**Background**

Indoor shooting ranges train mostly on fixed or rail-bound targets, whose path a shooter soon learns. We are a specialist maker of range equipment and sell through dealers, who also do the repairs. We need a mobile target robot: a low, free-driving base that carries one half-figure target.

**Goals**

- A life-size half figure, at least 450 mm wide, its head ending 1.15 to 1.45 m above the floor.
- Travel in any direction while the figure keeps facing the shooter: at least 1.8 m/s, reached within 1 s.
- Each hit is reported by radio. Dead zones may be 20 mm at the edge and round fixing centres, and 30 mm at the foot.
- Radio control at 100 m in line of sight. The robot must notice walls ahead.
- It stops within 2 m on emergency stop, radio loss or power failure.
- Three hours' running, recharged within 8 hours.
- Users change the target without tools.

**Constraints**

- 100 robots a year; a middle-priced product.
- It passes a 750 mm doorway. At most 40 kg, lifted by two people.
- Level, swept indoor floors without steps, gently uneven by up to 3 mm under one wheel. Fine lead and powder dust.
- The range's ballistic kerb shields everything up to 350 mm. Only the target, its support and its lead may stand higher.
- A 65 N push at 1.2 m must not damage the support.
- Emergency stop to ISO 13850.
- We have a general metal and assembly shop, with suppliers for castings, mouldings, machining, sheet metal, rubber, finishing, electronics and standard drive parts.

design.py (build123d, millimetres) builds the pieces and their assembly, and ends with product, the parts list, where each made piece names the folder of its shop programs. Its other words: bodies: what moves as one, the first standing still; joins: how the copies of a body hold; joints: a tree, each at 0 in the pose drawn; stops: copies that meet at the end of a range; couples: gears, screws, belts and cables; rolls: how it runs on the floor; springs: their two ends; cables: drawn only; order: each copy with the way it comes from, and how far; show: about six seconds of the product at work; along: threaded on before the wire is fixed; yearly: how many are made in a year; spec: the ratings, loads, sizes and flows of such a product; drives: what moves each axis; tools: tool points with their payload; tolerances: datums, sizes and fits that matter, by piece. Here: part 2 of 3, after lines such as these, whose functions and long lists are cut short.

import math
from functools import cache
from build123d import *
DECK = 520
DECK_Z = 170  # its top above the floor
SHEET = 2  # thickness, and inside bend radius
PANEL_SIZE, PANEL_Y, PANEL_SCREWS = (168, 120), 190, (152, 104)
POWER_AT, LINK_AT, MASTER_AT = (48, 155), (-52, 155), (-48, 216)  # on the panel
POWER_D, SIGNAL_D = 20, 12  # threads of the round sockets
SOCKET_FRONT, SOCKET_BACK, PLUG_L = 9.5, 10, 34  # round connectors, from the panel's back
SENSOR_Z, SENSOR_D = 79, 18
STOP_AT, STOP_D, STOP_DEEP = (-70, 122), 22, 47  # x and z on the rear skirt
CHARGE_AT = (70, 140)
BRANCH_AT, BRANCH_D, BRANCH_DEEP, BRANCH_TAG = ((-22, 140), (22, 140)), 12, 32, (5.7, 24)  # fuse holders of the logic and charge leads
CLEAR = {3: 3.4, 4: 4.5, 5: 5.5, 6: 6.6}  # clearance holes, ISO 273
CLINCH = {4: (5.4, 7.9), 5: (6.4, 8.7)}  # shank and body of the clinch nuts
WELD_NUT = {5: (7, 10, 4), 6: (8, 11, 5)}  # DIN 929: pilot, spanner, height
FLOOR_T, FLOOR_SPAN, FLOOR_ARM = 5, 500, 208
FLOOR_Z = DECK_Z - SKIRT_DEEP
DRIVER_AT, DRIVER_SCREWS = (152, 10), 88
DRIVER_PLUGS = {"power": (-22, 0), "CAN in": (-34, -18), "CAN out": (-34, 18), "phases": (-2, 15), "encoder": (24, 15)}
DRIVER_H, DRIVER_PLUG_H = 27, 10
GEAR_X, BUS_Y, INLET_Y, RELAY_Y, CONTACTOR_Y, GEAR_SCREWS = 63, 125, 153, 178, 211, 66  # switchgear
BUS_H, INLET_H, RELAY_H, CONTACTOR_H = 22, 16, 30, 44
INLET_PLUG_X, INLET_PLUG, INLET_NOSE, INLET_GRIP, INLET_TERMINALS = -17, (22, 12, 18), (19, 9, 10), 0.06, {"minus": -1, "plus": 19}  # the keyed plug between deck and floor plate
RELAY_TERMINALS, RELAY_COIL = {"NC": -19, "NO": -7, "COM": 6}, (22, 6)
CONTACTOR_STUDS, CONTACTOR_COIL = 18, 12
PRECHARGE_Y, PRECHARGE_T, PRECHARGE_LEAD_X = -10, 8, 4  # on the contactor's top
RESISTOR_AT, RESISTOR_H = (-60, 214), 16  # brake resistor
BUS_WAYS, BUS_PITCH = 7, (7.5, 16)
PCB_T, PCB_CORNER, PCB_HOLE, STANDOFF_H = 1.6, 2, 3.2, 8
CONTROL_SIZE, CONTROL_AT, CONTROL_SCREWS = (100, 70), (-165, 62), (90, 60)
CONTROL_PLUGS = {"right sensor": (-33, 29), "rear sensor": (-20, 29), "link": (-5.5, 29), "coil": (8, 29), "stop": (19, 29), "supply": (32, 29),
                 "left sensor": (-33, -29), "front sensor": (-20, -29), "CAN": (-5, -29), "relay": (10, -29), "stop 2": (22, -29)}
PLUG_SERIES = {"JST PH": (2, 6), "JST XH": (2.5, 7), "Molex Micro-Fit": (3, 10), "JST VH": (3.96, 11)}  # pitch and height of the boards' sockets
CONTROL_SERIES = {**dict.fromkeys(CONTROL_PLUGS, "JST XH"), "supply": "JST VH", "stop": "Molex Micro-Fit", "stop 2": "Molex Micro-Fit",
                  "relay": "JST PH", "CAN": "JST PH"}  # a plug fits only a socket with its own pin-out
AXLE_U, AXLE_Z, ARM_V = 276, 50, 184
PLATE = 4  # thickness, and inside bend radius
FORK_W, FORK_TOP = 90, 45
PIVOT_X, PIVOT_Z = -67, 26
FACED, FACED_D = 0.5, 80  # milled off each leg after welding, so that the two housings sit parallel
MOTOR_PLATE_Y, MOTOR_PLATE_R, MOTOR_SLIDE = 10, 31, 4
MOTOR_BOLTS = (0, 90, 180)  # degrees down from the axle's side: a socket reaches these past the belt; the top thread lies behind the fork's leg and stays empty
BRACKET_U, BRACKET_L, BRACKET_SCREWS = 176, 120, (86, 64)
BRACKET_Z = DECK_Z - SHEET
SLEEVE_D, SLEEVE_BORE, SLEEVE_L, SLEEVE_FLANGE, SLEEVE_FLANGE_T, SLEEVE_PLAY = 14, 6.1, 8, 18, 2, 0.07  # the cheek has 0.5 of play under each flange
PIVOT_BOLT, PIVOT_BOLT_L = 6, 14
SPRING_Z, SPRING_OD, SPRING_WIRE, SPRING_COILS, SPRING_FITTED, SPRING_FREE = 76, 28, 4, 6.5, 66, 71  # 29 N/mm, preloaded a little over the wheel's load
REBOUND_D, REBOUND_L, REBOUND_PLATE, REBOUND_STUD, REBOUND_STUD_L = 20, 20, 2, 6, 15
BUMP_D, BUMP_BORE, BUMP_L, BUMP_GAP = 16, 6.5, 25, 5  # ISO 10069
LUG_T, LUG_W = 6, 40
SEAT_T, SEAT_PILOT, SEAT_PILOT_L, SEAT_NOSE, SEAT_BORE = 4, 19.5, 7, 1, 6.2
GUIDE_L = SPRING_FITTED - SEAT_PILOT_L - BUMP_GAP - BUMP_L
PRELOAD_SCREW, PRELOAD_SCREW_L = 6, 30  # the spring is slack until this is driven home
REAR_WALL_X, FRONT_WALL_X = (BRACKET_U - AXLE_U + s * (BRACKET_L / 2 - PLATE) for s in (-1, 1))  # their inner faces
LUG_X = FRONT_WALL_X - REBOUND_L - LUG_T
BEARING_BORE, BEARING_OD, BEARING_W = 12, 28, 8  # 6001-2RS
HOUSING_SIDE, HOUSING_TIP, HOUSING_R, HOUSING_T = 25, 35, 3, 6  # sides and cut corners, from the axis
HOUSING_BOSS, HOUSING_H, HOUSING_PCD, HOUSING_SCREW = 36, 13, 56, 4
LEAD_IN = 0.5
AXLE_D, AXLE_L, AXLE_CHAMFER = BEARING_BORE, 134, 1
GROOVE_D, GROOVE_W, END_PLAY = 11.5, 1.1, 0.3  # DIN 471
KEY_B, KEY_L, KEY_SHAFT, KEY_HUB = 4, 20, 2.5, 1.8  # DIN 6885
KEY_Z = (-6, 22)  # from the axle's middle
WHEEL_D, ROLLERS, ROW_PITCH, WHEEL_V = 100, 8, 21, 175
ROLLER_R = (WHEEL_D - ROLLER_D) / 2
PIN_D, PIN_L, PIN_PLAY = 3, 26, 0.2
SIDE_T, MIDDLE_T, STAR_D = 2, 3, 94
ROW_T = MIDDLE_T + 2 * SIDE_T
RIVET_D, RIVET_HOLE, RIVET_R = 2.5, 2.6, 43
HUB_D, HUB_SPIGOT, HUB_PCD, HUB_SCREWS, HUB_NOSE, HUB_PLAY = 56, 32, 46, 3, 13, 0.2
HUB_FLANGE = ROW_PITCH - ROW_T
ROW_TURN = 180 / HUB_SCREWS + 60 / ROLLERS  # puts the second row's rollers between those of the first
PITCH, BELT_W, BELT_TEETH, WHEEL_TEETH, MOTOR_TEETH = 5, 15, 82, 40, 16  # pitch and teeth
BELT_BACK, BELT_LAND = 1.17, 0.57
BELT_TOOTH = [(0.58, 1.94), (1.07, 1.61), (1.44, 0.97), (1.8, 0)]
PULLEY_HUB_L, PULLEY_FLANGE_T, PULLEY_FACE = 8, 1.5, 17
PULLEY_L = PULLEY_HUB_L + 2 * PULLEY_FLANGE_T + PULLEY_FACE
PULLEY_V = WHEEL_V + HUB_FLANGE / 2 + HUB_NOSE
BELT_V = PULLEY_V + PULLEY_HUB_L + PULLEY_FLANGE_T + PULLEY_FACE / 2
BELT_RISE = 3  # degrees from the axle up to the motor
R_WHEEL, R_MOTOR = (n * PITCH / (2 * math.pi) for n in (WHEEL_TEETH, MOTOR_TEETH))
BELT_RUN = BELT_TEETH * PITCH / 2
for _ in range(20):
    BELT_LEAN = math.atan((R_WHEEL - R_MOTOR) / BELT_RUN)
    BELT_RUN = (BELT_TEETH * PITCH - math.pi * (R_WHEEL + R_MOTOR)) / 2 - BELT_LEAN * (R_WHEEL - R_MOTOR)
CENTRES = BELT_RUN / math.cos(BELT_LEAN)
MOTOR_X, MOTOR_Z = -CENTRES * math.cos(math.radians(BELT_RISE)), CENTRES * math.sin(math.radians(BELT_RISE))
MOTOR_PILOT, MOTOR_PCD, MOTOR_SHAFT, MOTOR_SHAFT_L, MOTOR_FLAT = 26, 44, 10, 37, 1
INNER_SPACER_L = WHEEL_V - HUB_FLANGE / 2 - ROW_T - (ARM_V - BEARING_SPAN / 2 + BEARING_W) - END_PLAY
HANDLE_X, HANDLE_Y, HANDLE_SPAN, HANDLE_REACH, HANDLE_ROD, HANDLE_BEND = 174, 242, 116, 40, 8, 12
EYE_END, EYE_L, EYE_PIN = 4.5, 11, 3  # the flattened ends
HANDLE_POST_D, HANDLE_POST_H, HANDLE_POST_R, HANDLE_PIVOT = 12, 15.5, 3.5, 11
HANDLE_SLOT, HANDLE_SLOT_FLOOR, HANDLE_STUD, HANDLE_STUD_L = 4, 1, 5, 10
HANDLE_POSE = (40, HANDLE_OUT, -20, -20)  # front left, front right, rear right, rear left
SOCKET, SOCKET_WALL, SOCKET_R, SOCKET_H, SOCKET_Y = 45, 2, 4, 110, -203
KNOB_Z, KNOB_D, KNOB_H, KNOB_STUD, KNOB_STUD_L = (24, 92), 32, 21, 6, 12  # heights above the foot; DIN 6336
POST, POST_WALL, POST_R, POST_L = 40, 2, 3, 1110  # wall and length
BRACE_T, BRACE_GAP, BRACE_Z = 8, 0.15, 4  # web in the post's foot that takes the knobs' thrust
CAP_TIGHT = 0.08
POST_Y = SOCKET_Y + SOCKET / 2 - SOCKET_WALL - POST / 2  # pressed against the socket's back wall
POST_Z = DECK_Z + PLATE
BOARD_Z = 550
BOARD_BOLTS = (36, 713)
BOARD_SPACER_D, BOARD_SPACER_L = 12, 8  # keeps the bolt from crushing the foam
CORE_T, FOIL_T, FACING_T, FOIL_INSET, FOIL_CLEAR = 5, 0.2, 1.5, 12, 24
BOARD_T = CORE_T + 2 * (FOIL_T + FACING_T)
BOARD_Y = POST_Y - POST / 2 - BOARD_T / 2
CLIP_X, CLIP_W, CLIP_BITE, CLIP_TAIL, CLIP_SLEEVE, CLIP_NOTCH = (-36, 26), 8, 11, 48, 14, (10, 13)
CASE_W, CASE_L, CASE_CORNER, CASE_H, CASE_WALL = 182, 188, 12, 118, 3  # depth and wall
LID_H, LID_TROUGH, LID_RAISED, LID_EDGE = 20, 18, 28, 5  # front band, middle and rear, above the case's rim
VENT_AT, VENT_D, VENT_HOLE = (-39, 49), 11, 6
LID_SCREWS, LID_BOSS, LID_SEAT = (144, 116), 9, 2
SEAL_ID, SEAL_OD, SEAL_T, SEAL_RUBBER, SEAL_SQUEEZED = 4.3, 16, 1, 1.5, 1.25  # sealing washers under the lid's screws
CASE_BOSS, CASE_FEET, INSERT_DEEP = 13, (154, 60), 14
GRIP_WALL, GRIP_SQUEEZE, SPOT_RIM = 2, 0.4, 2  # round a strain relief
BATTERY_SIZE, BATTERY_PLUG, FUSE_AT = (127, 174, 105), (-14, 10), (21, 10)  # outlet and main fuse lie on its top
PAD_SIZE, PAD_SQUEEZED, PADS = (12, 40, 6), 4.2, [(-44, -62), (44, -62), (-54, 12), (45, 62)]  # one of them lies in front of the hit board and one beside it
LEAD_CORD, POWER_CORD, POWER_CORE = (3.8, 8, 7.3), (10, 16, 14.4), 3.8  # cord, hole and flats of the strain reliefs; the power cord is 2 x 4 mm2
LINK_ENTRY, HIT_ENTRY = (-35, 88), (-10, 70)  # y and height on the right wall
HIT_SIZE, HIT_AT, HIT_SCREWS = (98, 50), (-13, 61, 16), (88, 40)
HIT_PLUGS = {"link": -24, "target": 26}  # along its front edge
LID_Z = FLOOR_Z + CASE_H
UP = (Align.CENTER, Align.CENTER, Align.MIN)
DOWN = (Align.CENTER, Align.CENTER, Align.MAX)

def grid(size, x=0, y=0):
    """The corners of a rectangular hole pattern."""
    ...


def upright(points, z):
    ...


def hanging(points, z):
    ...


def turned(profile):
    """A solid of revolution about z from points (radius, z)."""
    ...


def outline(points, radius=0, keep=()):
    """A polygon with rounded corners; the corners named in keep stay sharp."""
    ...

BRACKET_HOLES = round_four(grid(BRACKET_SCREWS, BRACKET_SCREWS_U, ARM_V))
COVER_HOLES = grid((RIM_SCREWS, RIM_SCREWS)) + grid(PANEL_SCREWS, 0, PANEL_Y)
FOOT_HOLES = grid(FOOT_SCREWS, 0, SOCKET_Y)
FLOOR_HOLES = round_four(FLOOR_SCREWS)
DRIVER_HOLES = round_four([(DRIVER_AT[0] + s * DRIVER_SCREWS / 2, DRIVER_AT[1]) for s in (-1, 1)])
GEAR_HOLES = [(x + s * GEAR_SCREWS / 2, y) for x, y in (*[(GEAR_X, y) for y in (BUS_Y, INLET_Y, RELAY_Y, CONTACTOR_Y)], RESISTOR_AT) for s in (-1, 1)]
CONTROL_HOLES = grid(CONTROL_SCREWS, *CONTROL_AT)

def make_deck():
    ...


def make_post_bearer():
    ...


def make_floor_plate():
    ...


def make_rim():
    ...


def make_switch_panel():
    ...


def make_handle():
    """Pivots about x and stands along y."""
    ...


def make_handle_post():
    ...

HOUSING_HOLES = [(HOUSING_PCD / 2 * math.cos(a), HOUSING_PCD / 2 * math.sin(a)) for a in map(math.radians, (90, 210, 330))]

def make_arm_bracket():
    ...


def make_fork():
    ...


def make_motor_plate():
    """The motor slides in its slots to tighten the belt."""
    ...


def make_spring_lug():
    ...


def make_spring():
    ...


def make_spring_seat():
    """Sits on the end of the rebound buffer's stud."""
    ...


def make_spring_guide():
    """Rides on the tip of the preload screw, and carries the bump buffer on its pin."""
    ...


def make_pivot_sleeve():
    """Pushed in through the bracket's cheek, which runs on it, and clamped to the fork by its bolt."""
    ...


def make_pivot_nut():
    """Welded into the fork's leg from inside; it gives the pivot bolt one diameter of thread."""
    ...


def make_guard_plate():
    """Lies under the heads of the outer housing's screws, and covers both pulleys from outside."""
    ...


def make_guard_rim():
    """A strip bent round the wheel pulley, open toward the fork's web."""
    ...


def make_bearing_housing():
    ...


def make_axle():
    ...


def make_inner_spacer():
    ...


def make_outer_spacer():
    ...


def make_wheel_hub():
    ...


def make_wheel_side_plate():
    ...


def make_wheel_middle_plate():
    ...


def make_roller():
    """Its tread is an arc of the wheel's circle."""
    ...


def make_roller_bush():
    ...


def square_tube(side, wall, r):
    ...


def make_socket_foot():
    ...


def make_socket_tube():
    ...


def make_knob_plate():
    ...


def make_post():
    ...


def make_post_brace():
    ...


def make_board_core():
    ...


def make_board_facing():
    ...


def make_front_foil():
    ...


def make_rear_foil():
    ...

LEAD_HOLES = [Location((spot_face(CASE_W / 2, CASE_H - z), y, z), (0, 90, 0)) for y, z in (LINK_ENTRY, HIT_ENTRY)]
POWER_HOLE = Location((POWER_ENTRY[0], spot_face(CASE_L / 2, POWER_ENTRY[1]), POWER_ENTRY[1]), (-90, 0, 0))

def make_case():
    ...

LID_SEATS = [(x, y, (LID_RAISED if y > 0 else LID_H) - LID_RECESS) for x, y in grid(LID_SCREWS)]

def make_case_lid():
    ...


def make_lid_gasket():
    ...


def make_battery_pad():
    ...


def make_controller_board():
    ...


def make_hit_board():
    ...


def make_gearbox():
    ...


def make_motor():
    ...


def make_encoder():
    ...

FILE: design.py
def make_motor_shaft():
    with BuildPart() as shaft:
        with Locations((0, 0, MOTOR_SHAFT_L)):
            Cylinder(MOTOR_SHAFT / 2, MOTOR_SHAFT_L + 14.8, align=DOWN)
        chamfer(shaft.edges().sort_by(Axis.Z)[-1], LEAD_IN)
        with Locations((MOTOR_SHAFT - MOTOR_FLAT, 0, MOTOR_SHAFT_L)):
            Box(MOTOR_SHAFT, MOTOR_SHAFT, 25, align=DOWN, mode=Mode.SUBTRACT)
    return shaft.part


def pulley(teeth, flange, hub, bore, screw, keyed):
    tips, depth = teeth * PITCH / (2 * math.pi) - BELT_LAND, 2.16
    with BuildSketch() as groove:
        Polygon((0.3, 1.63), (-depth, 1.53), (-depth, -1.53), (0.3, -1.63), align=None)
        fillet(groove.vertices().sort_by(Axis.X)[:2], 1.48)
    with BuildPart() as wheel:
        with BuildSketch(Plane.XY.offset(PULLEY_HUB_L + PULLEY_FLANGE_T)):
            Circle(tips)
            with PolarLocations(tips, teeth):
                add(groove.sketch, mode=Mode.SUBTRACT)
        extrude(amount=PULLEY_FACE)
        with Locations((0, 0, PULLEY_HUB_L), (0, 0, PULLEY_L - PULLEY_FLANGE_T)):
            Cylinder(flange / 2, PULLEY_FLANGE_T, align=UP)
        Cylinder(hub / 2, PULLEY_HUB_L, align=UP)
        Hole(bore / 2)
        if keyed:
            Box(bore / 2 + KEY_HUB, KEY_B, 3 * PULLEY_L, align=(Align.MIN, Align.CENTER, Align.CENTER), mode=Mode.SUBTRACT)
        with Locations(Location((0, 0, PULLEY_HUB_L / 2), (0, 90, 0))):
            Cylinder(screw / 2, hub, align=UP, mode=Mode.SUBTRACT)
    return wheel.part


def make_wheel_pulley():
    return pulley(WHEEL_TEETH, 70, 40, AXLE_D, 5, True)


def make_motor_pulley():
    return pulley(MOTOR_TEETH, 28, 20, MOTOR_SHAFT, 4, False)


def on_belt(s, h):
    """The point s along the loop from the top of the wheel pulley, and h outside the pitch line."""
    a, wrap = BELT_LEAN, R_MOTOR * (math.pi - 2 * BELT_LEAN)
    if s < BELT_RUN:
        return (R_WHEEL + h) * math.sin(a) + s * math.cos(a), (R_WHEEL + h) * math.cos(a) - s * math.sin(a)
    if (s := s - BELT_RUN) < wrap:
        t = math.pi / 2 - a - s / R_MOTOR
        return CENTRES + (R_MOTOR + h) * math.cos(t), (R_MOTOR + h) * math.sin(t)
    if (s := s - wrap) < BELT_RUN:
        return CENTRES + (R_MOTOR + h) * math.sin(a) - s * math.cos(a), -(R_MOTOR + h) * math.cos(a) - s * math.sin(a)
    t = a - math.pi / 2 - (s - BELT_RUN) / R_WHEEL
    return (R_WHEEL + h) * math.cos(t), (R_WHEEL + h) * math.sin(t)


def make_belt():
    half = [(u, -BELT_LAND - depth) for u, depth in BELT_TOOTH]
    teeth = [on_belt((k + 0.5) * PITCH + u, h) for k in range(BELT_TEETH) for u, h in [(-u, h) for u, h in half[::-1]] + half]
    (x1, y1), (x2, y2) = on_belt(0, BELT_BACK), on_belt(BELT_RUN, BELT_BACK)
    with BuildPart() as belt:
        with BuildSketch():
            with BuildLine():
                Line((x1, y1), (x2, y2))
                ThreePointArc((x2, y2), (CENTRES + R_MOTOR + BELT_BACK, 0), (x2, -y2))
                Line((x2, -y2), (x1, -y1))
                ThreePointArc((x1, -y1), (-R_WHEEL - BELT_BACK, 0), (x1, y1))
            make_face()
            Polygon(*teeth[::-1], align=None, mode=Mode.SUBTRACT)
        extrude(amount=BELT_W / 2, both=True)
    return belt.part


def make_bearing_inner_ring():
    return turned([(BEARING_BORE / 2, 0), (8.55, 0), (8.55, BEARING_W), (BEARING_BORE / 2, BEARING_W)])


def make_bearing_outer_ring():
    r = BEARING_OD / 2
    return turned([(8.75, 0), (r - 0.3, 0), (r, 0.3), (r, BEARING_W - 0.3), (r - 0.3, BEARING_W), (8.75, BEARING_W)])


def make_key():
    with BuildPart() as key:
        with BuildSketch():
            SlotOverall(KEY_L, KEY_B)
        extrude(amount=KEY_B)
        ends = key.edges().group_by(Axis.Z)
        chamfer(ends[0] + ends[-1], 0.2)
    return key.part


def make_circlip():
    with BuildPart() as ring:
        with BuildSketch():
            with Locations((0, 0.36)):
                Circle(GROOVE_D / 2 + 1.44)
            with Locations((-3.35, -6.4), (3.35, -6.4)):
                Circle(1.9)
                Circle(0.85, mode=Mode.SUBTRACT)
            Circle(GROOVE_D / 2, mode=Mode.SUBTRACT)
            Rectangle(3.3, GROOVE_D, align=(Align.CENTER, Align.MAX), mode=Mode.SUBTRACT)
        extrude(amount=1)
    return ring.part


# ---------------------------------------------------------------- bought electrics

def make_battery():
    with BuildPart() as pack:
        Box(*BATTERY_SIZE, align=UP)
        fillet(pack.edges().filter_by(Axis.Z), 4)
        with Locations((*BATTERY_PLUG, BATTERY_SIZE[2])):
            Box(16, 24, 12, align=UP)  # keyed outlet with its plug
    return pack.part


def make_driver():
    with BuildPart() as driver:
        Box(DRIVER_SCREWS + 8, 60, 3, align=UP)
        Box(DRIVER_SCREWS - 10, 60, DRIVER_H, align=UP)
        with Locations((16, -15, DRIVER_H)):
            with GridLocations(6, 0, 7, 1):
                Box(3, 30, 6, align=DOWN, mode=Mode.SUBTRACT)
        with GridLocations(DRIVER_SCREWS, 0, 2, 1):
            Hole(CLEAR[4] / 2)
    return driver.part


def make_driver_plugs():
    with BuildPart() as plugs:
        for name, (x, y) in DRIVER_PLUGS.items():
            with Locations((x, y, DRIVER_H)):
                Box(8, 12 if "CAN" in name else 18, DRIVER_PLUG_H, align=UP)
    return plugs.part


def switchgear_foot(width):
    with BuildPart() as foot:
        with BuildSketch():
            RectangleRounded(GEAR_SCREWS + 10, width, 4)
            with GridLocations(GEAR_SCREWS, 0, 2, 1):
                Circle(CLEAR[4] / 2, mode=Mode.SUBTRACT)
        extrude(amount=3)
    return foot.part


def make_bus_block():
    with BuildPart() as block:
        add(switchgear_foot(32))
        Box(54, 32, BUS_H, align=UP)
        with Locations((0, 0, BUS_H)):
            Box(54, 3, 6, align=DOWN, mode=Mode.SUBTRACT)
            with GridLocations(*BUS_PITCH, BUS_WAYS, 2):
                Cylinder(3, 2, align=DOWN, mode=Mode.SUBTRACT)
    return block.part


def inlet_nose(depth, grip=0):
    """Two cut corners key the drive plug."""
    with BuildPart() as nose:
        Box(INLET_NOSE[0], INLET_NOSE[1] + grip, depth, align=DOWN)
        chamfer(nose.edges().filter_by(Axis.Z).group_by(Axis.X)[0], 2.5)
    return nose.part


def make_drive_socket():
    with BuildPart() as socket:
        add(switchgear_foot(20))
        Box(58, 18, INLET_H, align=UP)
        with Locations((INLET_PLUG_X, 0, INLET_H)):
            add(inlet_nose(INLET_NOSE[2] + 1), mode=Mode.SUBTRACT)
        with Locations(*[(x, 0, INLET_H) for x in INLET_TERMINALS.values()]):
            Cylinder(3, 2, align=DOWN, mode=Mode.SUBTRACT)
    return socket.part


def make_drive_plug():
    with BuildPart() as plug:
        Box(*INLET_PLUG, align=UP)
        fillet(plug.edges().filter_by(Axis.Z), 2)
        add(inlet_nose(INLET_NOSE[2], INLET_GRIP))
        chamfer(plug.edges().group_by(Axis.Z)[0], LEAD_IN)
    return plug.part


def make_brake_relay():
    with BuildPart() as relay:
        add(switchgear_foot(26))
        Box(54, 26, RELAY_H, align=UP)
        chamfer(relay.edges().group_by(Axis.Z)[-1], 1)
        with Locations(*[(x, 0, RELAY_H) for x in RELAY_TERMINALS.values()]):
            Cylinder(3, 2, align=DOWN, mode=Mode.SUBTRACT)
        with Locations((*RELAY_COIL, RELAY_H)):
            Box(6, 10, 6, align=UP)  # the coil's plug
    return relay.part


def make_brake_resistor():
    with BuildPart() as resistor:
        add(switchgear_foot(20))
        Box(50, 20, RESISTOR_H, align=UP)
        with Locations((0, 0, RESISTOR_H)):
            with GridLocations(0, 4, 1, 4):
                Box(50, 2, 2.5, align=DOWN, mode=Mode.SUBTRACT)
    return resistor.part


def make_fuse_holder():
    with BuildPart() as holder:
        Box(54, 20, 14, align=UP)
        chamfer(holder.edges().group_by(Axis.Z)[-1], 2)
    return holder.part


def make_branch_fuse():
    r = BRANCH_D / 2
    with BuildPart() as holder:
        add(turned([(0, 10), (5, 10), (5.5, 9.5), (5.5, 2), (7.5, 2), (7.5, 0), (r, 0), (r, -10), (4.2, -10), (4.2, -26), (1.5, -26), (1.5, -BRANCH_DEEP), (0, -BRANCH_DEEP)]))
        with Locations((0, 0, 10)):
            Box(1.2, BRANCH_D, 1.5, align=DOWN, mode=Mode.SUBTRACT)  # a coin turns the cap
        with Locations((0, 0, -BRANCH_TAG[1])):
            Box(BRANCH_TAG[0], 2.8, 0.5, align=(Align.MIN, Align.CENTER, Align.CENTER))
    return holder.part


def make_contactor():
    with BuildPart() as contactor:
        add(switchgear_foot(24))
        Cylinder(18, CONTACTOR_H - 6, align=UP)
        with GridLocations(CONTACTOR_STUDS, 0, 2, 1):
            Cylinder(2.5, CONTACTOR_H, align=UP)
        with Locations((0, CONTACTOR_COIL, 0)):
            Box(10, 6, CONTACTOR_H, align=UP)  # the coil's plug
    return contactor.part


def make_precharge_resistor():
    """Potted with its diode. The cathode's ring lug lies on the contactor's output stud; the other end has a lead to the coil's plus."""
    with BuildPart() as resistor:
        with Locations((0, PRECHARGE_Y, 0)):
            Box(CONTACTOR_STUDS + 10, PRECHARGE_T, PRECHARGE_T, align=UP)
        with Locations((-CONTACTOR_STUDS / 2, 0, 0)):
            Cylinder(4.5, 1, align=UP)
            Box(4, 8, 1, align=(Align.CENTER, Align.MAX, Align.MIN))
            Hole(2.65)
    return resistor.part


def make_sensor():
    return turned([(0, 1.5), (7.5, 1.5), (8.5, 3), (10, 3), (11, 2), (11, 0), (SENSOR_D / 2, 0), (SENSOR_D / 2, -20), (0, -20)])


def make_panel_nut(d, across, height):
    with BuildPart() as nut:
        with BuildSketch():
            RegularPolygon(across / 2, 6, major_radius=False)
            Circle(d / 2, mode=Mode.SUBTRACT)
        extrude(amount=height)
    return nut.part


def make_round_socket(d, insert=1):
    """Insert is the height of the insulator's face: low round pins, high round female contacts."""
    r = d / 2
    with BuildPart() as socket:
        add(turned([(0, insert), (r - 1.2, insert), (r - 1.2, SOCKET_FRONT), (r, SOCKET_FRONT), (r, 0), (r + 1.5, 0), (r + 1.5, -2), (r, -2), (r, -6.5), (r - 2, -6.5), (r - 2, -SOCKET_BACK), (0, -SOCKET_BACK)]))
        with Locations((0, r - 1.2, insert)):
            Box(2.2, 1.2, SOCKET_FRONT, align=UP, mode=Mode.SUBTRACT)  # keyway
    return socket.part


def make_round_plug(d, cord):
    r, neck = d / 2, cord / 2 + 2
    with BuildPart() as plug:
        add(turned([(0, 1), (r - 1.35, 1), (r - 1.35, SOCKET_FRONT), (r, SOCKET_FRONT), (r, 5), (r + 1.5, 5), (r + 1.5, 13), (r + 0.5, 13), (r + 0.5, PLUG_L - 11), (neck, PLUG_L - 7), (neck, PLUG_L), (0, PLUG_L)]))
        with Locations((0, 0, PLUG_L - 3.5)):
            Box(2 * neck + 6, 5, 5)  # cord clamp
        with Locations((0, 0, 9)):
            with PolarLocations(r + 1.5, 18):
                Box(0.7, 0.9, 8, mode=Mode.SUBTRACT)
    return plug.part


def make_master_switch():
    with BuildPart() as housing:
        Box(31, 25, 2.2, align=UP)
        chamfer(housing.edges().group_by(Axis.Z)[-1], 0.5)
        Box(28.2, 21.7, 17, align=DOWN)
        with BuildSketch(Plane.XZ):  # snap wedges
            Polygon((14, -0.8), (14, -11), (14.85, -3), (14.35, -SHEET), align=None)
            mirror(about=Plane.YZ)
        extrude(amount=5, both=True)
        with Locations((0, 0, -5.6)):
            Box(26.2, 20.3, 10, align=UP, mode=Mode.SUBTRACT)
        with Locations(*[(x, y, -17) for x, y in grid((10, 11), 5)]):
            Box(0.8, 6.3, 9, align=DOWN)
    return housing.part


def make_master_rocker():
    with BuildPart() as rocker:
        with BuildSketch(Plane.XZ):
            Polygon((-12.8, -2.6), (12.4, 0), (12.4, 3), (0, 3), (-12.4, 6.2), align=None)
        extrude(amount=10.1, both=True)
    return rocker.part


def make_stop_button():
    return turned([(0, 4.5), (9.1, 4.5), (9.1, 11), (13.7, 11), (14.7, 10), (14.7, 0), (STOP_D / 2, 0), (STOP_D / 2, -13), (0, -13)])


def make_stop_head():
    with BuildPart() as head:
        add(turned([(0, 9.5), (9, 9.5), (9, 20), (15, 20), (15, 39), (0, 39)]))
        fillet(head.edges().sort_by(Axis.Z)[-1], 9)
    return head.part


def make_stop_contacts():
    with BuildPart() as contacts:
        with Locations((0, 0, -13)):
            Box(29.5, 29.5, 6, align=DOWN)
            with GridLocations(10, 0, 2, 1):
                Box(9.7, 38, STOP_DEEP - 13, align=DOWN)
    return contacts.part


def make_strain_relief(cord):
    """A rubber boot that is moulded on its cord; its neck is squeezed in the hole and seals it."""
    d, hole, flats = cord
    r, neck, barb = hole / 2, hole / 2 + GRIP_SQUEEZE, -GRIP_WALL - 0.1
    with BuildPart() as boot:
        add(turned([(d / 2, 5), (r + 1, 5), (r + 1.5, 4), (r + 1.5, 0), (neck, 0), (neck, barb), (r + 0.8, barb), (r - 0.9, -7), (d / 2, -7)]))
        with GridLocations(0, 2 * (flats + GRIP_SQUEEZE), 1, 2):
            Box(2 * hole, flats, 7, align=DOWN, mode=Mode.SUBTRACT)
    return boot.part


def make_clip():
    """Drawn open on the board's edge, which lies at z = 0."""
    grip = (CORE_T + FOIL_T) / 2
    teeth = [(grip + rise, CLIP_BITE - 2.4 * k - back) for k in range(4) for rise, back in ((0, 0), (0, 0.8), (0.7, 1.6))]
    with BuildPart() as clip:
        with BuildSketch(Plane.YZ):
            add(outline(teeth + [(grip + 0.7, -12), (0.3, -17), (0.3, -21), (4.5, -32), (4.5, -CLIP_TAIL), (6, -CLIP_TAIL), (6, -30), (6.5, -18), (5.5, 0), (4, CLIP_BITE)]))
            mirror(about=Plane.YZ)
        extrude(amount=CLIP_W / 2, both=True)
        with Locations((0, 0, -19)):
            Cylinder(1.5, CLIP_W + 0.8, rotation=(0, 90, 0))
    return clip.part


def make_clip_sleeves():
    with BuildPart() as sleeves:
        with Locations((0, -5.25, -CLIP_TAIL - 1), (0, 5.25, -CLIP_TAIL - 1)):
            Box(CLIP_W + 3, 4, CLIP_SLEEVE, align=UP)
        fillet(sleeves.edges().filter_by(Axis.Z), 1.2)
        with Locations((0, -5.25, -CLIP_TAIL), (0, 5.25, -CLIP_TAIL)):
            Box(CLIP_W, 1.5, CLIP_SLEEVE, align=UP, mode=Mode.SUBTRACT)
    return sleeves.part


# ---------------------------------------------------------------- fasteners and fittings

CAP_HEAD = {4: (7, 3), 5: (8.5, 4), 6: (10, 5)}  # ISO 4762: head, key
BUTTON_HEAD = {3: (5.7, 1.65, 2), 4: (7.6, 2.2, 2.5)}  # ISO 7380: head, height, key
FLANGE_HEAD = {5: (11.8, 5.4, 8), 6: (14.2, 6.6, 10)}  # DIN 6921: flange, height, spanner


def shank(d, length):
    lead = min(0.12 * d, 0.6)
    return [(0, -length), (d / 2 - lead, -length), (d / 2, lead - length), (d / 2, 0)]


def with_socket(body, top, key, depth):
    with BuildPart() as screw:
        add(body)
        with BuildSketch(Plane.XY.offset(top)):
            RegularPolygon(key / 2, 6, major_radius=False)
        extrude(amount=-depth, mode=Mode.SUBTRACT)
    return screw.part


def make_cap_screw(d, length):
    head, key = CAP_HEAD[d]
    return with_socket(turned(shank(d, length) + [(head / 2, 0), (head / 2, 0.9 * d), (head / 2 - 0.08 * d, d), (0, d)]), d, key, 0.55 * d)


def make_button_screw(d, length):
    head, high, key = BUTTON_HEAD[d]
    with BuildPart() as blank:
        with BuildSketch(Plane.XZ):
            with BuildLine():
                Polyline((0.62 * key, high), (0, high), *shank(d, length), (head / 2, 0), (head / 2, 0.15 * high))
                RadiusArc((head / 2, 0.15 * high), (0.62 * key, high), -0.6 * head)
            make_face()
        revolve(axis=Axis.Z)
    return with_socket(blank.part, high, key, 0.6 * high)


def make_thumb_screw(d, length):
    r, high = 8, 8
    with BuildPart() as screw:
        add(turned(shank(d, length) + [(r, 0), (r, high), (0, high)]))
        with PolarLocations(r, 16):
            Cylinder(0.8, 2 * high, align=UP, mode=Mode.SUBTRACT)  # grooves for the fingers
    return screw.part


def make_wing_nut(d):
    with BuildPart() as nut:
        add(make_ring(d, 13, 8))
        with BuildSketch(Plane.XZ):
            Polygon((5, 1), (8, 1), (15, 9), (15, 14), (11, 14), (5, 7), align=None)
            mirror(about=Plane.YZ)
        extrude(amount=1.5, both=True)
    return nut.part


def make_flange_bolt(d, length):
    flange, high, spanner = FLANGE_HEAD[d]
    with BuildPart() as bolt:
        with BuildSketch():
            RegularPolygon(spanner / 2, 6, major_radius=False)
        extrude(amount=high)
        add(turned([(0, 0), (0.6 * spanner, 0), (0.6 * spanner, high - 0.6), (0.48 * spanner, high), (0, high)]), mode=Mode.INTERSECT)
        add(turned(shank(d, length) + [(flange / 2, 0), (flange / 2, 1), (0.45 * spanner, 2), (0, 2)]))
    return bolt.part


def make_set_screw(d, length):
    return with_socket(turned(shank(d, length) + [(0, 0)]), 0, d / 2, length / 2)


def make_ring(bore, outside, height):
    return turned([(bore / 2, 0), (outside / 2, 0), (outside / 2, height), (bore / 2, height)])


def make_vent():
    """A membrane under its cap lets the case breathe."""
    r, neck, barb = VENT_D / 2, VENT_HOLE / 2 + GRIP_SQUEEZE, -CASE_WALL - 0.1
    return turned([(0, 2.5), (r - 1, 2.5), (r, 1.5), (r, 0), (neck, 0), (neck, barb), (VENT_HOLE / 2 + 0.8, barb), (VENT_HOLE / 2 - 0.5, -6), (1.5, -6), (1.5, 0), (0, 0)])


def make_insert(d, length):
    return turned([(d / 2, -length), (d / 2 + 0.5, -length), (d / 2 + 0.5, 0), (d / 2, 0)])


def make_clinch_nut(d):
    shank_d, body = CLINCH[d]
    return turned([(d / 2, -0.9), (shank_d / 2, -0.9), (shank_d / 2, 0), (body / 2, 0), (body / 2, 2), (d / 2, 2)])


def make_lock_nut():
    with BuildPart() as nut:
        add(make_panel_nut(HANDLE_STUD, 8, 4.7))
        add(turned([(2.5, 4.7), (3.75, 4.7), (3.2, 6.2), (2.5, 6.2)]))
    return nut.part


def make_weld_nut(d):
    pilot, spanner, height = WELD_NUT[d]
    with BuildPart() as nut:
        add(make_panel_nut(d, spanner, height))
        with Locations((0, 0, -1)):
            add(make_ring(d, pilot - 0.1, 1))
    return nut.part


def make_rebound_buffer():
    with BuildPart() as buffer:
        with Locations((0, 0, REBOUND_PLATE)):
            Cylinder(REBOUND_D / 2, REBOUND_L - REBOUND_PLATE, align=UP)
        fillet(buffer.edges().sort_by(Axis.Z)[-1], 2)
    return buffer.part


def make_rebound_stud():
    return turned(shank(REBOUND_STUD, REBOUND_STUD_L) + [(REBOUND_D / 2, 0), (REBOUND_D / 2, REBOUND_PLATE), (0, REBOUND_PLATE)])


def make_standoff():
    with BuildPart() as standoff:
        with BuildSketch():
            RegularPolygon(2.75, 6, major_radius=False)
        extrude(amount=STANDOFF_H)
        Cylinder(1.5, FLOOR_T, align=DOWN)
        with Locations((0, 0, STANDOFF_H)):
            Cylinder(1.5, 6, align=DOWN, mode=Mode.SUBTRACT)
    return standoff.part


def make_roller_pin():
    r = PIN_D / 2
    return turned([(0, 0), (r - 0.3, 0), (r, 0.3), (r, PIN_L - 0.3), (r - 0.3, PIN_L), (0, PIN_L)])


def make_rivet():
    r, head, high = RIVET_D / 2, 0.88 * RIVET_D, 0.6 * RIVET_D
    with BuildPart() as rivet:
        with BuildSketch(Plane.XZ):
            with BuildLine():
                Polyline((head, 0), (r, 0), (r, -ROW_T), (head, -ROW_T))
                TangentArc((0, -ROW_T - high), (head, -ROW_T), tangent=(1, 0))
                Line((0, -ROW_T - high), (0, high))
                TangentArc((0, high), (head, 0), tangent=(1, 0))
            make_face()
        revolve(axis=Axis.Z)
    return rivet.part


def make_handle_pin():
    with BuildPart() as pin:
        Cylinder(EYE_PIN / 2, HANDLE_POST_D)
        chamfer(pin.edges().filter_by(GeomType.CIRCLE), 0.3)
        Hole(EYE_PIN / 2 - 0.6)
        Box(0.36, EYE_PIN, HANDLE_POST_D, align=(Align.CENTER, Align.MAX, Align.CENTER), mode=Mode.SUBTRACT)
    return pin.part


def make_knob():
    with BuildPart() as knob:
        with BuildSketch(Plane.XY.offset(10)) as star:
            Circle(KNOB_D / 2)
            with PolarLocations(KNOB_D * 0.56, 7):
                Circle(KNOB_D * 0.15, mode=Mode.SUBTRACT)
            fillet(star.vertices(), KNOB_D * 0.06)
        extrude(amount=KNOB_H - 10)
        fillet(knob.faces().sort_by(Axis.Z)[-1].edges(), 1.5)
        Cylinder(6, 10, align=UP)
        Cylinder(3.5, 13, align=UP, mode=Mode.SUBTRACT)
    return knob.part


def make_knob_stud():
    return turned(shank(KNOB_STUD, KNOB_STUD_L) + [(3.5, 0), (3.5, 13), (0, 13)])


def make_post_cap():
    inside = POST - 2 * POST_WALL + CAP_TIGHT
    with BuildPart() as cap:
        with BuildSketch():
            RectangleRounded(POST, POST, POST_R)
        extrude(amount=5)
        fillet(cap.edges().group_by(Axis.Z)[-1], 2)
        extrude(square_tube(inside - 2.4, 1.6, 2), -13)
        for k in range(1, 5):
            extrude(Pos(0, 0, -2.8 * k) * square_tube(inside, 2, 3), 0.9)  # ribs
    return cap.part


# ---------------------------------------------------------------- places

def across(u, v, z, way=1):
    """A place in a corner's frame whose z axis runs along +v, or along -v."""
    return Pos(u, v, z) * Rot(-90 * way, 0, 0)


def on_spring_line(x, way=1):
    """A place in a fork's frame whose z axis runs toward the wheel, or away from it."""
    return Location((x, 0, SPRING_Z), (0, 90 * way, 0))


def each(frames, *places):
    return [frame * place for frame in frames for place in places]


CORNERS = [Rot(0, 0, 180 + 90 * k) for k in range(4)]  # front left, front right, rear right, rear left
BRACKETS = each(CORNERS, Pos(BRACKET_U, ARM_V, BRACKET_Z))
FORKS = each(CORNERS, Pos(AXLE_U, ARM_V, AXLE_Z))
PIVOTS = each(FORKS, across(PIVOT_X, 0, PIVOT_Z))
SLEEVES = each(FORKS, *[across(PIVOT_X, s * FORK_W / 2, PIVOT_Z, s) for s in (-1, 1)])
HOUSINGS = each(FORKS, across(0, FACED - FORK_W / 2, 0, -1), across(0, FORK_W / 2 - FACED, 0) * Rot(0, 0, 180))
GUARDS = each(FORKS, across(0, FORK_W / 2 - FACED + HOUSING_T + SHEET, 0, -1))
MOTORS = each(FORKS, across(MOTOR_X, MOTOR_PLATE_Y, MOTOR_Z))
SPRINGS = each(FORKS, on_spring_line(LUG_X - SEAT_T - SPRING_FITTED))
REBOUNDS = each(FORKS, on_spring_line(LUG_X + LUG_T))

BELT_TURN = 180 + BELT_RISE
WHEEL_TURN = BELT_TURN + math.degrees(math.pi / 2 - BELT_LEAN + PITCH / 2 / R_WHEEL)  # grooves under the belt's teeth
MOTOR_TURN = BELT_RISE + math.degrees(math.pi / 2 - BELT_LEAN - (PITCH / 2 - BELT_RUN) % PITCH / R_MOTOR)  # its set screw faces the floor
BELTS = each(CORNERS, across(AXLE_U, BELT_V, AXLE_Z) * Rot(0, 0, BELT_TURN))
AXLES = each(FORKS, across(0, 0, 0) * Rot(0, 0, WHEEL_TURN))
SHAFTS = each(MOTORS, Rot(0, 0, MOTOR_TURN))
WHEEL_PULLEYS = each(AXLES, Pos(0, 0, PULLEY_V - ARM_V))
MOTOR_PULLEYS = each(SHAFTS, Location((0, 0, MOTOR_SHAFT_L), (180, 0, 0)))
HUBS = each(AXLES, Pos(0, 0, WHEEL_V - ARM_V))
ROWS = each(HUBS, Location((0, 0, -ROW_PITCH / 2), (180, 0, 0)), Location((0, 0, ROW_PITCH / 2), (0, 0, ROW_TURN)))
ROLLER_PLACES = each(ROWS, *[Rot(0, 0, k * 360 / ROLLERS) * Location((ROLLER_R, 0, 0), (90, 0, 0)) for k in range(ROLLERS)])

HANDLE_SEATS = [Location((x * HANDLE_X, y * HANDLE_Y, DECK_Z), (0, 0, 90 + 90 * y)) for x, y in ((-1, -1), (1, -1), (1, 1), (-1, 1))]
HANDLE_POSTS = each(HANDLE_SEATS, Pos(-HANDLE_SPAN / 2, 0), Pos(HANDLE_SPAN / 2, 0))
HANDLES = [seat * Location((0, 0, HANDLE_PIVOT), (90 + pose, 0, 0)) for seat, pose in zip(HANDLE_SEATS, HANDLE_POSE)]

DRIVERS = each(CORNERS, Pos(*DRIVER_AT, FLOOR_Z))
SENSORS = each(CORNERS, Location((DECK / 2, 0, SENSOR_Z), (0, 90, 90)))
STOP = across(STOP_AT[0], DECK / 2, STOP_AT[1])
CHARGE = across(CHARGE_AT[0], DECK / 2 - SHEET, CHARGE_AT[1])
BRANCHES = [across(x, DECK / 2, z) * Rot(0, 0, turn) for (x, z), turn in zip(BRANCH_AT, (90, 0))]
POWER, LINK, MASTER = Pos(*POWER_AT, DECK_Z), Pos(*LINK_AT, DECK_Z), Pos(*MASTER_AT, DECK_Z + SHEET)
INLET, RELAY, CONTACTOR, RESISTOR = [Pos(*at, FLOOR_Z) for at in ((GEAR_X, INLET_Y), (GEAR_X, RELAY_Y), (GEAR_X, CONTACTOR_Y), RESISTOR_AT)]
DRIVE_PLUG = INLET * Pos(INLET_PLUG_X, 0, INLET_H)
PRECHARGE = CONTACTOR * Pos(0, 0, CONTACTOR_H - 6)
CONTROL = Pos(*CONTROL_AT, FLOOR_Z + STANDOFF_H)
HIT = Location((*HIT_AT[:2], LID_Z + HIT_AT[2]), (0, 180, 0))  # parts downward
BATTERY_TOP = FLOOR_Z + CASE_WALL + BATTERY_SIZE[2]
SEALS = [Pos(x, y, LID_Z + seat + SEAL_SQUEEZED) for x, y, seat in LID_SEATS]
LEAD_RELIEFS = each([Pos(0, 0, FLOOR_Z)], *LEAD_HOLES)
POWER_RELIEF = Pos(0, 0, LID_Z) * POWER_HOLE
KNOBS = [across(0, POST_Y - POST / 2 - KNOB_STUD_L, POST_Z + z, -1) for z in KNOB_Z]
BOARD = across(0, BOARD_Y, BOARD_Z, -1)
BOLTS = each([BOARD], *[Pos(0, z, BOARD_SPACER_L - BOARD_T / 2) for z in BOARD_BOLTS])  # the washers squeeze the facings a little
CLIPS = [Pos(x, BOARD_Y + s * FOIL_T / 2, BOARD_Z) for x, s in zip(CLIP_X, (-1, 1))]

if __name__ == "__main__":
    def at(places, piece):
        return [place * piece for place in places]

    m4x8, m3x6, branch_fuse, branch_nut = make_button_screw(4, 8), make_button_screw(3, 6), make_branch_fuse(), make_panel_nut(BRANCH_D, 14, 3)
    signal_nut, clip, sleeves = make_panel_nut(SIGNAL_D, 14, 2), make_clip(), make_clip_sleeves()
    assembly = Compound(children=[
        Pos(0, 0, DECK_Z) * make_deck(),  # Deck-1
        Pos(0, SOCKET_Y, BRACKET_Z) * make_post_bearer(),  # Post bearer-1
        Pos(0, 0, FLOOR_Z - FLOOR_T) * make_floor_plate(),  # Floor plate-1
        Pos(0, 0, DECK_Z) * make_rim(),  # Rim-1
        Pos(0, PANEL_Y, DECK_Z) * make_switch_panel(),  # Switch panel-1
        *at(hanging(COVER_HOLES, BRACKET_Z), make_clinch_nut(4)),  # Clinch nut M4

        *at(hanging(FOOT_HOLES, BRACKET_Z - SHEET) + upright(FLOOR_HOLES, FLOOR_Z + SHEET), make_clinch_nut(5)),  # Clinch nut M5
        *at(upright(COVER_HOLES, DECK_Z + SHEET), m4x8),  # Cover screw with thread lock
        *at(upright(BRACKET_HOLES, DECK_Z) + upright(FOOT_HOLES, POST_Z), make_cap_screw(5, 12)),  # Deck screw with thread lock
        *at(hanging(FLOOR_HOLES, FLOOR_Z - FLOOR_T), make_cap_screw(5, 10)),  # Floor screw with thread lock
        *at(HANDLES, make_handle()),  # Handle
        *at(HANDLE_POSTS, make_handle_post()),  # Handle post
        *at(each(HANDLE_POSTS, Location((0, 0, HANDLE_PIVOT), (0, 90, 0))), make_handle_pin()),  # Handle pin
        *at(each(HANDLE_POSTS, Location((0, 0, -SHEET), (180, 0, 0))), make_lock_nut()),  # Handle nut

        *at(BRACKETS, make_arm_bracket()),  # Arm bracket
        *at(hanging(BRACKET_HOLES, BRACKET_Z - PLATE), make_weld_nut(5)),  # Weld nut
        *at(each(FORKS, on_spring_line(REAR_WALL_X)), make_weld_nut(PRELOAD_SCREW)),  # Preload nut
        *at(each(FORKS, on_spring_line(REAR_WALL_X - PLATE, -1)), make_cap_screw(PRELOAD_SCREW, PRELOAD_SCREW_L)),  # Preload screw with thread lock
        *at(FORKS, make_fork()),  # Fork
        *at(each(SLEEVES, Pos(0, 0, -PLATE)), make_pivot_nut()),  # Pivot nut
        *at(each(MOTORS, Rot(0, 0, 180)), make_motor_plate()),  # Motor plate
        *at(each(FORKS, Location(Plane.YZ.offset(LUG_X)) * Pos(0, SPRING_Z)), make_spring_lug()),  # Spring lug
        *at(SPRINGS, make_spring()),  # Arm spring
        *at(each(FORKS, on_spring_line(LUG_X, -1)), make_spring_seat()),  # Spring seat
        *at(each(SPRINGS, Pos(0, 0, -SEAT_T)), make_spring_guide()),  # Spring guide
        *at(each(SPRINGS, Pos(0, 0, GUIDE_L)), make_ring(BUMP_BORE, BUMP_D, BUMP_L)),  # Bump buffer
        *at(REBOUNDS, make_rebound_buffer()),  # Rebound buffer
        *at(REBOUNDS, make_rebound_stud()),  # Rebound buffer stud
        *at(SLEEVES, make_pivot_sleeve()),  # Pivot sleeve
        *at(each(SLEEVES, Pos(0, 0, SLEEVE_L)), make_flange_bolt(PIVOT_BOLT, PIVOT_BOLT_L)),  # Pivot bolt with thread lock
        *at(HOUSINGS, make_bearing_housing()),  # Bearing housing
        *at(each(HOUSINGS[::2], *upright(HOUSING_HOLES, HOUSING_T)), make_cap_screw(HOUSING_SCREW, 10)),  # Housing screw with thread lock
        *at(GUARDS, make_guard_plate()),  # Guard plate
        *at(each(GUARDS, Pos(0, 0, SHEET)), make_guard_rim()),  # Guard rim
        *at(each(HOUSINGS[1::2], *upright(HOUSING_HOLES, HOUSING_T + SHEET)), make_cap_screw(HOUSING_SCREW, 12)),  # Guard screw with thread lock
        *at(each(HOUSINGS, Pos(0, 0, HOUSING_H - BEARING_W)), make_bearing_outer_ring()),  # Bearing outer ring
        *at(each(HOUSINGS, Pos(0, 0, HOUSING_H - BEARING_W)), make_bearing_inner_ring()),  # Bearing inner ring
        *at(each(HOUSINGS, Pos(0, 0, HOUSING_H + END_PLAY)), make_circlip()),  # Circlip
        *at(MOTORS, make_gearbox()),  # Gearbox
        *at(MOTORS, make_motor()),  # Motor
        *at(MOTORS, make_encoder()),  # Encoder
        *at(SHAFTS, make_motor_shaft()),  # Motor shaft
        *at(each(MOTORS, *[Rot(0, 0, a) * Pos(MOTOR_PCD / 2, 0, PLATE) for a in MOTOR_BOLTS]), make_flange_bolt(5, 10)),  # Motor bolt with thread lock
        *at(MOTOR_PULLEYS, make_motor_pulley()),  # Motor pulley
        *at(each(MOTOR_PULLEYS, Location((MOTOR_SHAFT / 2 - MOTOR_FLAT + 6, 0, PULLEY_HUB_L / 2), (0, 90, 0))), make_set_screw(4, 6)),  # Motor pulley set screw with thread lock
        *at(WHEEL_PULLEYS, make_wheel_pulley()),  # Wheel pulley
        *at(each(WHEEL_PULLEYS, Location((AXLE_D / 2 - KEY_SHAFT + KEY_B + 10, 0, PULLEY_HUB_L / 2), (0, 90, 0))), make_set_screw(5, 10)),  # Wheel pulley set screw with thread lock
        *at(BELTS, make_belt()),  # Belt

        *at(AXLES, make_axle()),  # Axle
        *at(each(AXLES, *[Location((AXLE_D / 2 - KEY_SHAFT, 0, z), (0, 90, 0)) for z in KEY_Z]), make_key()),  # Key
        *at(each(HUBS, Pos(0, 0, -HUB_FLANGE / 2 - ROW_T - INNER_SPACER_L)), make_inner_spacer()),  # Inner spacer
        *at(each(WHEEL_PULLEYS, Pos(0, 0, PULLEY_L)), make_outer_spacer()),  # Outer spacer
        *at(HUBS, make_wheel_hub()),  # Wheel hub
        *at(each(ROWS, Pos(0, 0, -ROW_T / 2), Pos(0, 0, MIDDLE_T / 2)), make_wheel_side_plate()),  # Wheel side plate
        *at(each(ROWS, Pos(0, 0, -MIDDLE_T / 2)), make_wheel_middle_plate()),  # Wheel middle plate
        *at(each(ROWS, *[Rot(0, 0, (k + 0.5) * 360 / ROLLERS) * Pos(RIVET_R, 0, ROW_T / 2) for k in range(ROLLERS)]), make_rivet()),  # Rivet
        *at(each(ROWS, *[Rot(0, 0, k * 360 / HUB_SCREWS) * Pos(HUB_PCD / 2, 0, ROW_T / 2) for k in range(HUB_SCREWS)]), make_button_screw(4, 16)),  # Wheel screw with thread lock
        *at(ROLLER_PLACES, make_roller()),  # Roller
        *at(ROLLER_PLACES, make_roller_bush()),  # Roller bush
        *at(each(ROLLER_PLACES, Pos(0, 0, -PIN_L / 2)), make_roller_pin()),  # Roller pin

        Pos(0, SOCKET_Y, DECK_Z) * make_socket_foot(),  # Socket foot-1
        Pos(0, SOCKET_Y, POST_Z) * make_socket_tube(),  # Socket tube-1
        across(0, SOCKET_Y - SOCKET / 2, POST_Z, -1) * make_knob_plate(),  # Knob plate-1
        *at(KNOBS, make_knob()),  # Knob
        *at(KNOBS, make_knob_stud()),  # Knob stud
        Pos(0, POST_Y, POST_Z) * make_post(),  # Post-1
        Location(Plane.YZ.offset(-BRACE_T / 2)) * Pos(POST_Y, POST_Z) * make_post_brace(),  # Post brace-1
        Pos(0, POST_Y, POST_Z + POST_L) * make_post_cap(),  # Post cap-1
        BOARD * Pos(0, 0, -CORE_T / 2) * make_board_core(),  # Board core-1
        BOARD * Pos(0, 0, CORE_T / 2) * make_front_foil(),  # Front foil-1
        BOARD * Pos(0, 0, -CORE_T / 2 - FOIL_T) * make_rear_foil(),  # Rear foil-1
        *at(each([BOARD], Pos(0, 0, -BOARD_T / 2), Pos(0, 0, BOARD_T / 2 - FACING_T)), make_board_facing()),  # Board facing
        *at(each(BOLTS, Pos(0, 0, -BOARD_SPACER_L)), make_ring(6.4, BOARD_SPACER_D, BOARD_SPACER_L)),  # Board spacer
        *at(BOLTS, make_ring(6.4, 18, 1.6)),  # Board washer
        *at(each(BOLTS, Pos(0, 0, 1.6)), make_thumb_screw(6, 60)),  # Board bolt
        *at(each(BOLTS, Location((0, 0, -BOARD_SPACER_L - POST), (180, 0, 0))), make_wing_nut(6)),  # Board nut
        CLIPS[0] * clip,  # Red clip-1
        CLIPS[0] * sleeves,  # Red sleeves-1
        CLIPS[1] * clip,  # Black clip-1
        CLIPS[1] * sleeves,  # Black sleeves-1

        Pos(0, 0, FLOOR_Z) * make_case(),  # Case-1
        Pos(0, 0, LID_Z) * make_case_lid(),  # Case lid-1
        Pos(0, 0, LID_Z) * make_lid_gasket(),  # Lid gasket-1
        Pos(0, 0, FLOOR_Z + CASE_WALL) * make_battery(),  # Battery-1
        Pos(*FUSE_AT, BATTERY_TOP) * make_fuse_holder(),  # Main fuse-1
        *at(upright(PADS, BATTERY_TOP), make_battery_pad()),  # Battery pad
        Pos(*VENT_AT, LID_Z + LID_RAISED) * make_vent(),  # Vent-1
        HIT * make_hit_board(),  # Hit board-1
        *at(hanging(grid(HIT_SCREWS, *HIT_AT[:2]), LID_Z + HIT_AT[2]), make_insert(3, 5)),  # Insert M3
        *at(upright(grid(LID_SCREWS), LID_Z - LID_SEAT), make_insert(4, 8)),  # Insert M4
        *at(hanging(grid(CASE_FEET), FLOOR_Z), make_insert(5, 10)),  # Insert M5
        *at(SEALS, make_ring(SEAL_ID, SEAL_OD, SEAL_T)),  # Bonded seal ring
        *at(each(SEALS, Pos(0, 0, -SEAL_RUBBER)), make_ring(SEAL_ID, SEAL_OD - 1, SEAL_RUBBER)),  # Bonded seal lip
        *at(each(SEALS[:2], Pos(0, 0, SEAL_T)), make_button_screw(4, 30)),  # Front lid screw
        *at(each(SEALS[2:], Pos(0, 0, SEAL_T)), make_button_screw(4, 40)),  # Rear lid screw
        *at(hanging(grid(CASE_FEET), FLOOR_Z - FLOOR_T), make_cap_screw(5, 16)),  # Case screw
        *at(LEAD_RELIEFS, make_strain_relief(LEAD_CORD)),  # Lead strain relief
        POWER_RELIEF * make_strain_relief(POWER_CORD),  # Power strain relief-1

        *at(DRIVERS, make_driver()),  # Motor driver
        *at(DRIVERS, make_driver_plugs()),  # Driver plugs
        Pos(GEAR_X, BUS_Y, FLOOR_Z) * make_bus_block(),  # Bus block-1
        INLET * make_drive_socket(),  # Drive socket-1
        DRIVE_PLUG * make_drive_plug(),  # Drive plug-1
        RELAY * make_brake_relay(),  # Brake relay-1
        RESISTOR * make_brake_resistor(),  # Brake resistor-1
        CONTACTOR * make_contactor(),  # Contactor-1
        PRECHARGE * make_precharge_resistor(),  # Precharge resistor-1
        *at(upright(DRIVER_HOLES + GEAR_HOLES, FLOOR_Z + 3), m4x8),  # Gear screw with thread lock
        CONTROL * make_controller_board(),  # Controller board-1
        *at(upright(CONTROL_HOLES, FLOOR_Z), make_standoff()),  # Standoff
        *at(each([CONTROL], *upright(grid(CONTROL_SCREWS), PCB_T)) + each([HIT], *upright(grid(HIT_SCREWS), PCB_T)), m3x6),  # Board screw
        *at(SENSORS, make_sensor()),  # Ranging sensor
        *at(each(SENSORS, Pos(0, 0, -SHEET - 3)), make_panel_nut(SENSOR_D, 22, 3)),  # Sensor nut
        STOP * make_stop_button(),  # Stop button-1
        STOP * make_stop_head(),  # Stop button head-1
        STOP * Pos(0, 0, -SHEET - 6) * make_panel_nut(STOP_D, 26, 6),  # Stop button nut-1
        STOP * make_stop_contacts(),  # Stop button contacts-1
        MASTER * make_master_switch(),  # Master switch-1
        MASTER * make_master_rocker(),  # Master switch rocker-1
        POWER * make_round_socket(POWER_D),  # Power socket-1
        POWER * Pos(0, 0, SHEET) * make_panel_nut(POWER_D, 23, 2.5),  # Power socket nut-1
        POWER * make_round_plug(POWER_D, POWER_CORD[0]),  # Power plug-1
        LINK * make_round_socket(SIGNAL_D),  # Link socket-1
        LINK * Pos(0, 0, SHEET) * signal_nut,  # Link socket nut-1
        LINK * make_round_plug(SIGNAL_D, LEAD_CORD[0]),  # Link plug-1
        CHARGE * make_round_socket(SIGNAL_D, SOCKET_FRONT - 1),  # Charge socket-1
        CHARGE * Pos(0, 0, SHEET) * signal_nut,  # Charge socket nut-1
        BRANCHES[0] * branch_fuse,  # Logic fuse-1
        BRANCHES[0] * Pos(0, 0, -SHEET - 3) * branch_nut,  # Logic fuse nut-1
        BRANCHES[1] * branch_fuse,  # Charge fuse-1
        BRANCHES[1] * Pos(0, 0, -SHEET - 3) * branch_nut,  # Charge fuse nut-1
    ])


# ---------------------------------------------------------------- wiring

def cable(d, colour, *corners, bend=3.4, on=("frame", "frame")):
    """A cable along straight runs whose corners are rounded to bend times its diameter; on names the bodies of its two ends."""
    spots = [Vector(*p) for p in corners]
    ways = [(b - a).normalized() for a, b in zip(spots, spots[1:])]
    backs = [0, *(bend * d * math.tan(math.radians(a.get_angle(b)) / 2) for a, b in zip(ways, ways[1:])), 0]
    through = []
    for a, b, way, after, before in zip(spots, spots[1:], ways, backs, backs[1:]):
        run = (b - a).length
        stops = (after, run - before) if run - after - before > 1 else (0,) if not after else (run,) if not before else (run * after / (after + before),)
        through += [[on[1], [round(c, 2) for c in a + way * s], [round(c, 3) for c in way]] for s in stops]
    through[0][0] = on[0]
    return {"d": d, "finish": f"{colour} rubber", "through": through}


def spot(frame, *point):
    return tuple((frame * Pos(*point)).position)


def level(point, z):
    return (*point[:2], z)


def arch(start, z, end, *between):
    """Up from one terminal, along at height z, and down to the other."""
    return [start, level(start, z), *[level(p, z) for p in between], level(end, z), end]


def past(corner, ring, way=1):
    """Round one corner of the case, between it and the arm bracket, from one arm of the floor plate to the next."""
    return [spot(CORNERS[corner], *p) for p in ((ring, 204 - ring), (204 - ring, ring))[::way]]


def driver_plug(k, name, pole=0):
    return spot(DRIVERS[k] * Pos(0, 4.5 * pole), *DRIVER_PLUGS[name], DRIVER_H + DRIVER_PLUG_H)


def control_plug(name, pole=0):
    pitch, height = PLUG_SERIES[CONTROL_SERIES[name]]
    return spot(CONTROL * Pos(pitch / 2 * pole, 0), *CONTROL_PLUGS[name], PCB_T + height)


def bus(way, pole):
    return (GEAR_X + BUS_PITCH[0] * (way - BUS_WAYS // 2), BUS_Y + BUS_PITCH[1] / 2 * pole, FLOOR_Z + BUS_H - 2)


def stop_lead(name, block, pole, *between):
    """To one of the two terminals of one of the two contact blocks."""
    plug, terminal = control_plug(name, pole), spot(STOP, 5 * block, -14 * pole, -STOP_DEEP)
    z = terminal[2]
    return cable(1.8, "yellow", plug, level(plug, z), *[level(p, z) for p in between], (terminal[0], terminal[1] - 20, z), terminal)


def drive_lead(pole):
    """From the power socket to the drive plug, in a loop that lets the plug be drawn."""
    start, end = spot(POWER, 3 * pole, 0, -SOCKET_BACK), spot(DRIVE_PLUG, 5 * pole, 0, INLET_PLUG[2])
    x, y, z, low = 11 + 2.5 * pole, 192 - 3 * pole, 141 - 2.5 * pole, 114 + 3 * pole
    return cable(4.5, POLES[pole], start, level(start, z), (x, start[1], z), (x, y, z - 10), (end[0], y, low), level(end, low), end, bend=3.1)


def service_loop(pole):
    """One core of the power cord, from the end of its sheath over the battery to the outlet: the lid can be laid aside with it plugged in."""
    x, y, high, low = SHEATH_END[0], SHEATH_END[1], SHEATH_END[2] + 2.2 * pole, BATTERY_OUT[2] + 2.2 * pole
    return cable(POWER_CORE, POLES[pole], (x, y, high), (x, 46, high), (x, 10, low), (x, -28, low), (24, -28, low), (24, -72, low), (BATTERY_OUT[0], -72, low), level(BATTERY_OUT, low))


def sensor_lead(k, z, name, *between):
    tail = spot(SENSORS[k], 0, 0, -20)
    rise = spot(SENSORS[k], 0, 0, -36)
    return cable(3, "grey", tail, rise, *arch(rise, z, control_plug(name), *between)[1:])


def master_tab(k):
    return spot(MASTER, *grid((10, 11), 5)[k], -26)


def hit_plug(name):
    return spot(HIT, HIT_PLUGS[name], -HIT_SIZE[1] / 2, PCB_T + 3.5)


def entry(k, name):
    """From a plug of the hit board, down beside the battery and out through the case's right wall."""
    plug, wall = hit_plug(name), tuple(LEAD_RELIEFS[k].position)
    return [plug, (plug[0], wall[1], plug[2]), (wall[0] - 20.5, wall[1], plug[2]), (wall[0] - 20.5, *wall[1:])]


PLUS, MINUS = -1, 1  # the side on which each pole lies in a plug or block
POLES = {PLUS: "red", MINUS: "black"}
POWER_RING, CAN_RING, SENSOR_RING = DRIVER_AT[0] + DRIVER_PLUGS["power"][0], DRIVER_AT[0] + DRIVER_PLUGS["CAN in"][0], 110
FEEDS = [(3, 1, 124, []), (0, 2, 136, [(0, POWER_RING), *past(3, POWER_RING)]), (1, 3, 144, [(0, POWER_RING), *past(3, POWER_RING), *past(0, POWER_RING)]),
         (2, 5, 124, past(2, POWER_RING)[:1])]  # driver, way of the bus block, height and corners
CAN_WAYS = [past(0, CAN_RING), past(1, CAN_RING), [past(2, CAN_RING)[0], (96, 108), (30, 108)]]
INLET_MINUS, INLET_PLUS = [spot(INLET, x, 0, INLET_H - 2) for x in INLET_TERMINALS.values()]
RELAY_NC, RELAY_NO, RELAY_COM = [spot(RELAY, x, 0, RELAY_H - 2) for x in RELAY_TERMINALS.values()]
RESISTOR_PLUS, RESISTOR_MINUS = [spot(RESISTOR, 25, y, RESISTOR_H - 6) for y in (5, -5)]
CONTACT_OUT, CONTACT_IN = [spot(CONTACTOR, s * CONTACTOR_STUDS / 2, 0, CONTACTOR_H) for s in (-1, 1)]
COIL_TERMINALS = {pole: spot(CONTACTOR, 2.5 * pole, CONTACTOR_COIL, CONTACTOR_H) for pole in POLES}
POWER_PLUS, POWER_MINUS = [spot(POWER, x, 0, -SOCKET_BACK) for x in (-3, 3)]
CHARGE_PLUS, CHARGE_MINUS = [spot(CHARGE, x, 0, -SOCKET_BACK) for x in (-2, 2)]
LOGIC_IN, CHARGE_IN = [spot(holder, 0, 0, -BRANCH_DEEP) for holder in BRANCHES]  # the battery comes to the end tag, so that the cap is dead when it is drawn
LOGIC_OUT, CHARGE_OUT = [spot(holder, BRANCH_TAG[0], 0, -BRANCH_TAG[1]) for holder in BRANCHES]
BATTERY_OUT, SHEATH_END = (BATTERY_PLUG[0], BATTERY_PLUG[1] - 12, BATTERY_TOP + 6), spot(POWER_RELIEF, 0, 0, -16)
LINK_Y, LINK_Z, HIT_Y, HIT_Z = LINK_ENTRY[0], FLOOR_Z + LINK_ENTRY[1], HIT_ENTRY[0], FLOOR_Z + HIT_ENTRY[1]
SPLIT = (POST / 2 + 3, BOARD_Y, 415)  # where the hit cable parts into its two leads
RED_TAIL, BLACK_TAIL = [spot(clip, 0, -5.25, -CLIP_TAIL - 1) for clip in CLIPS]
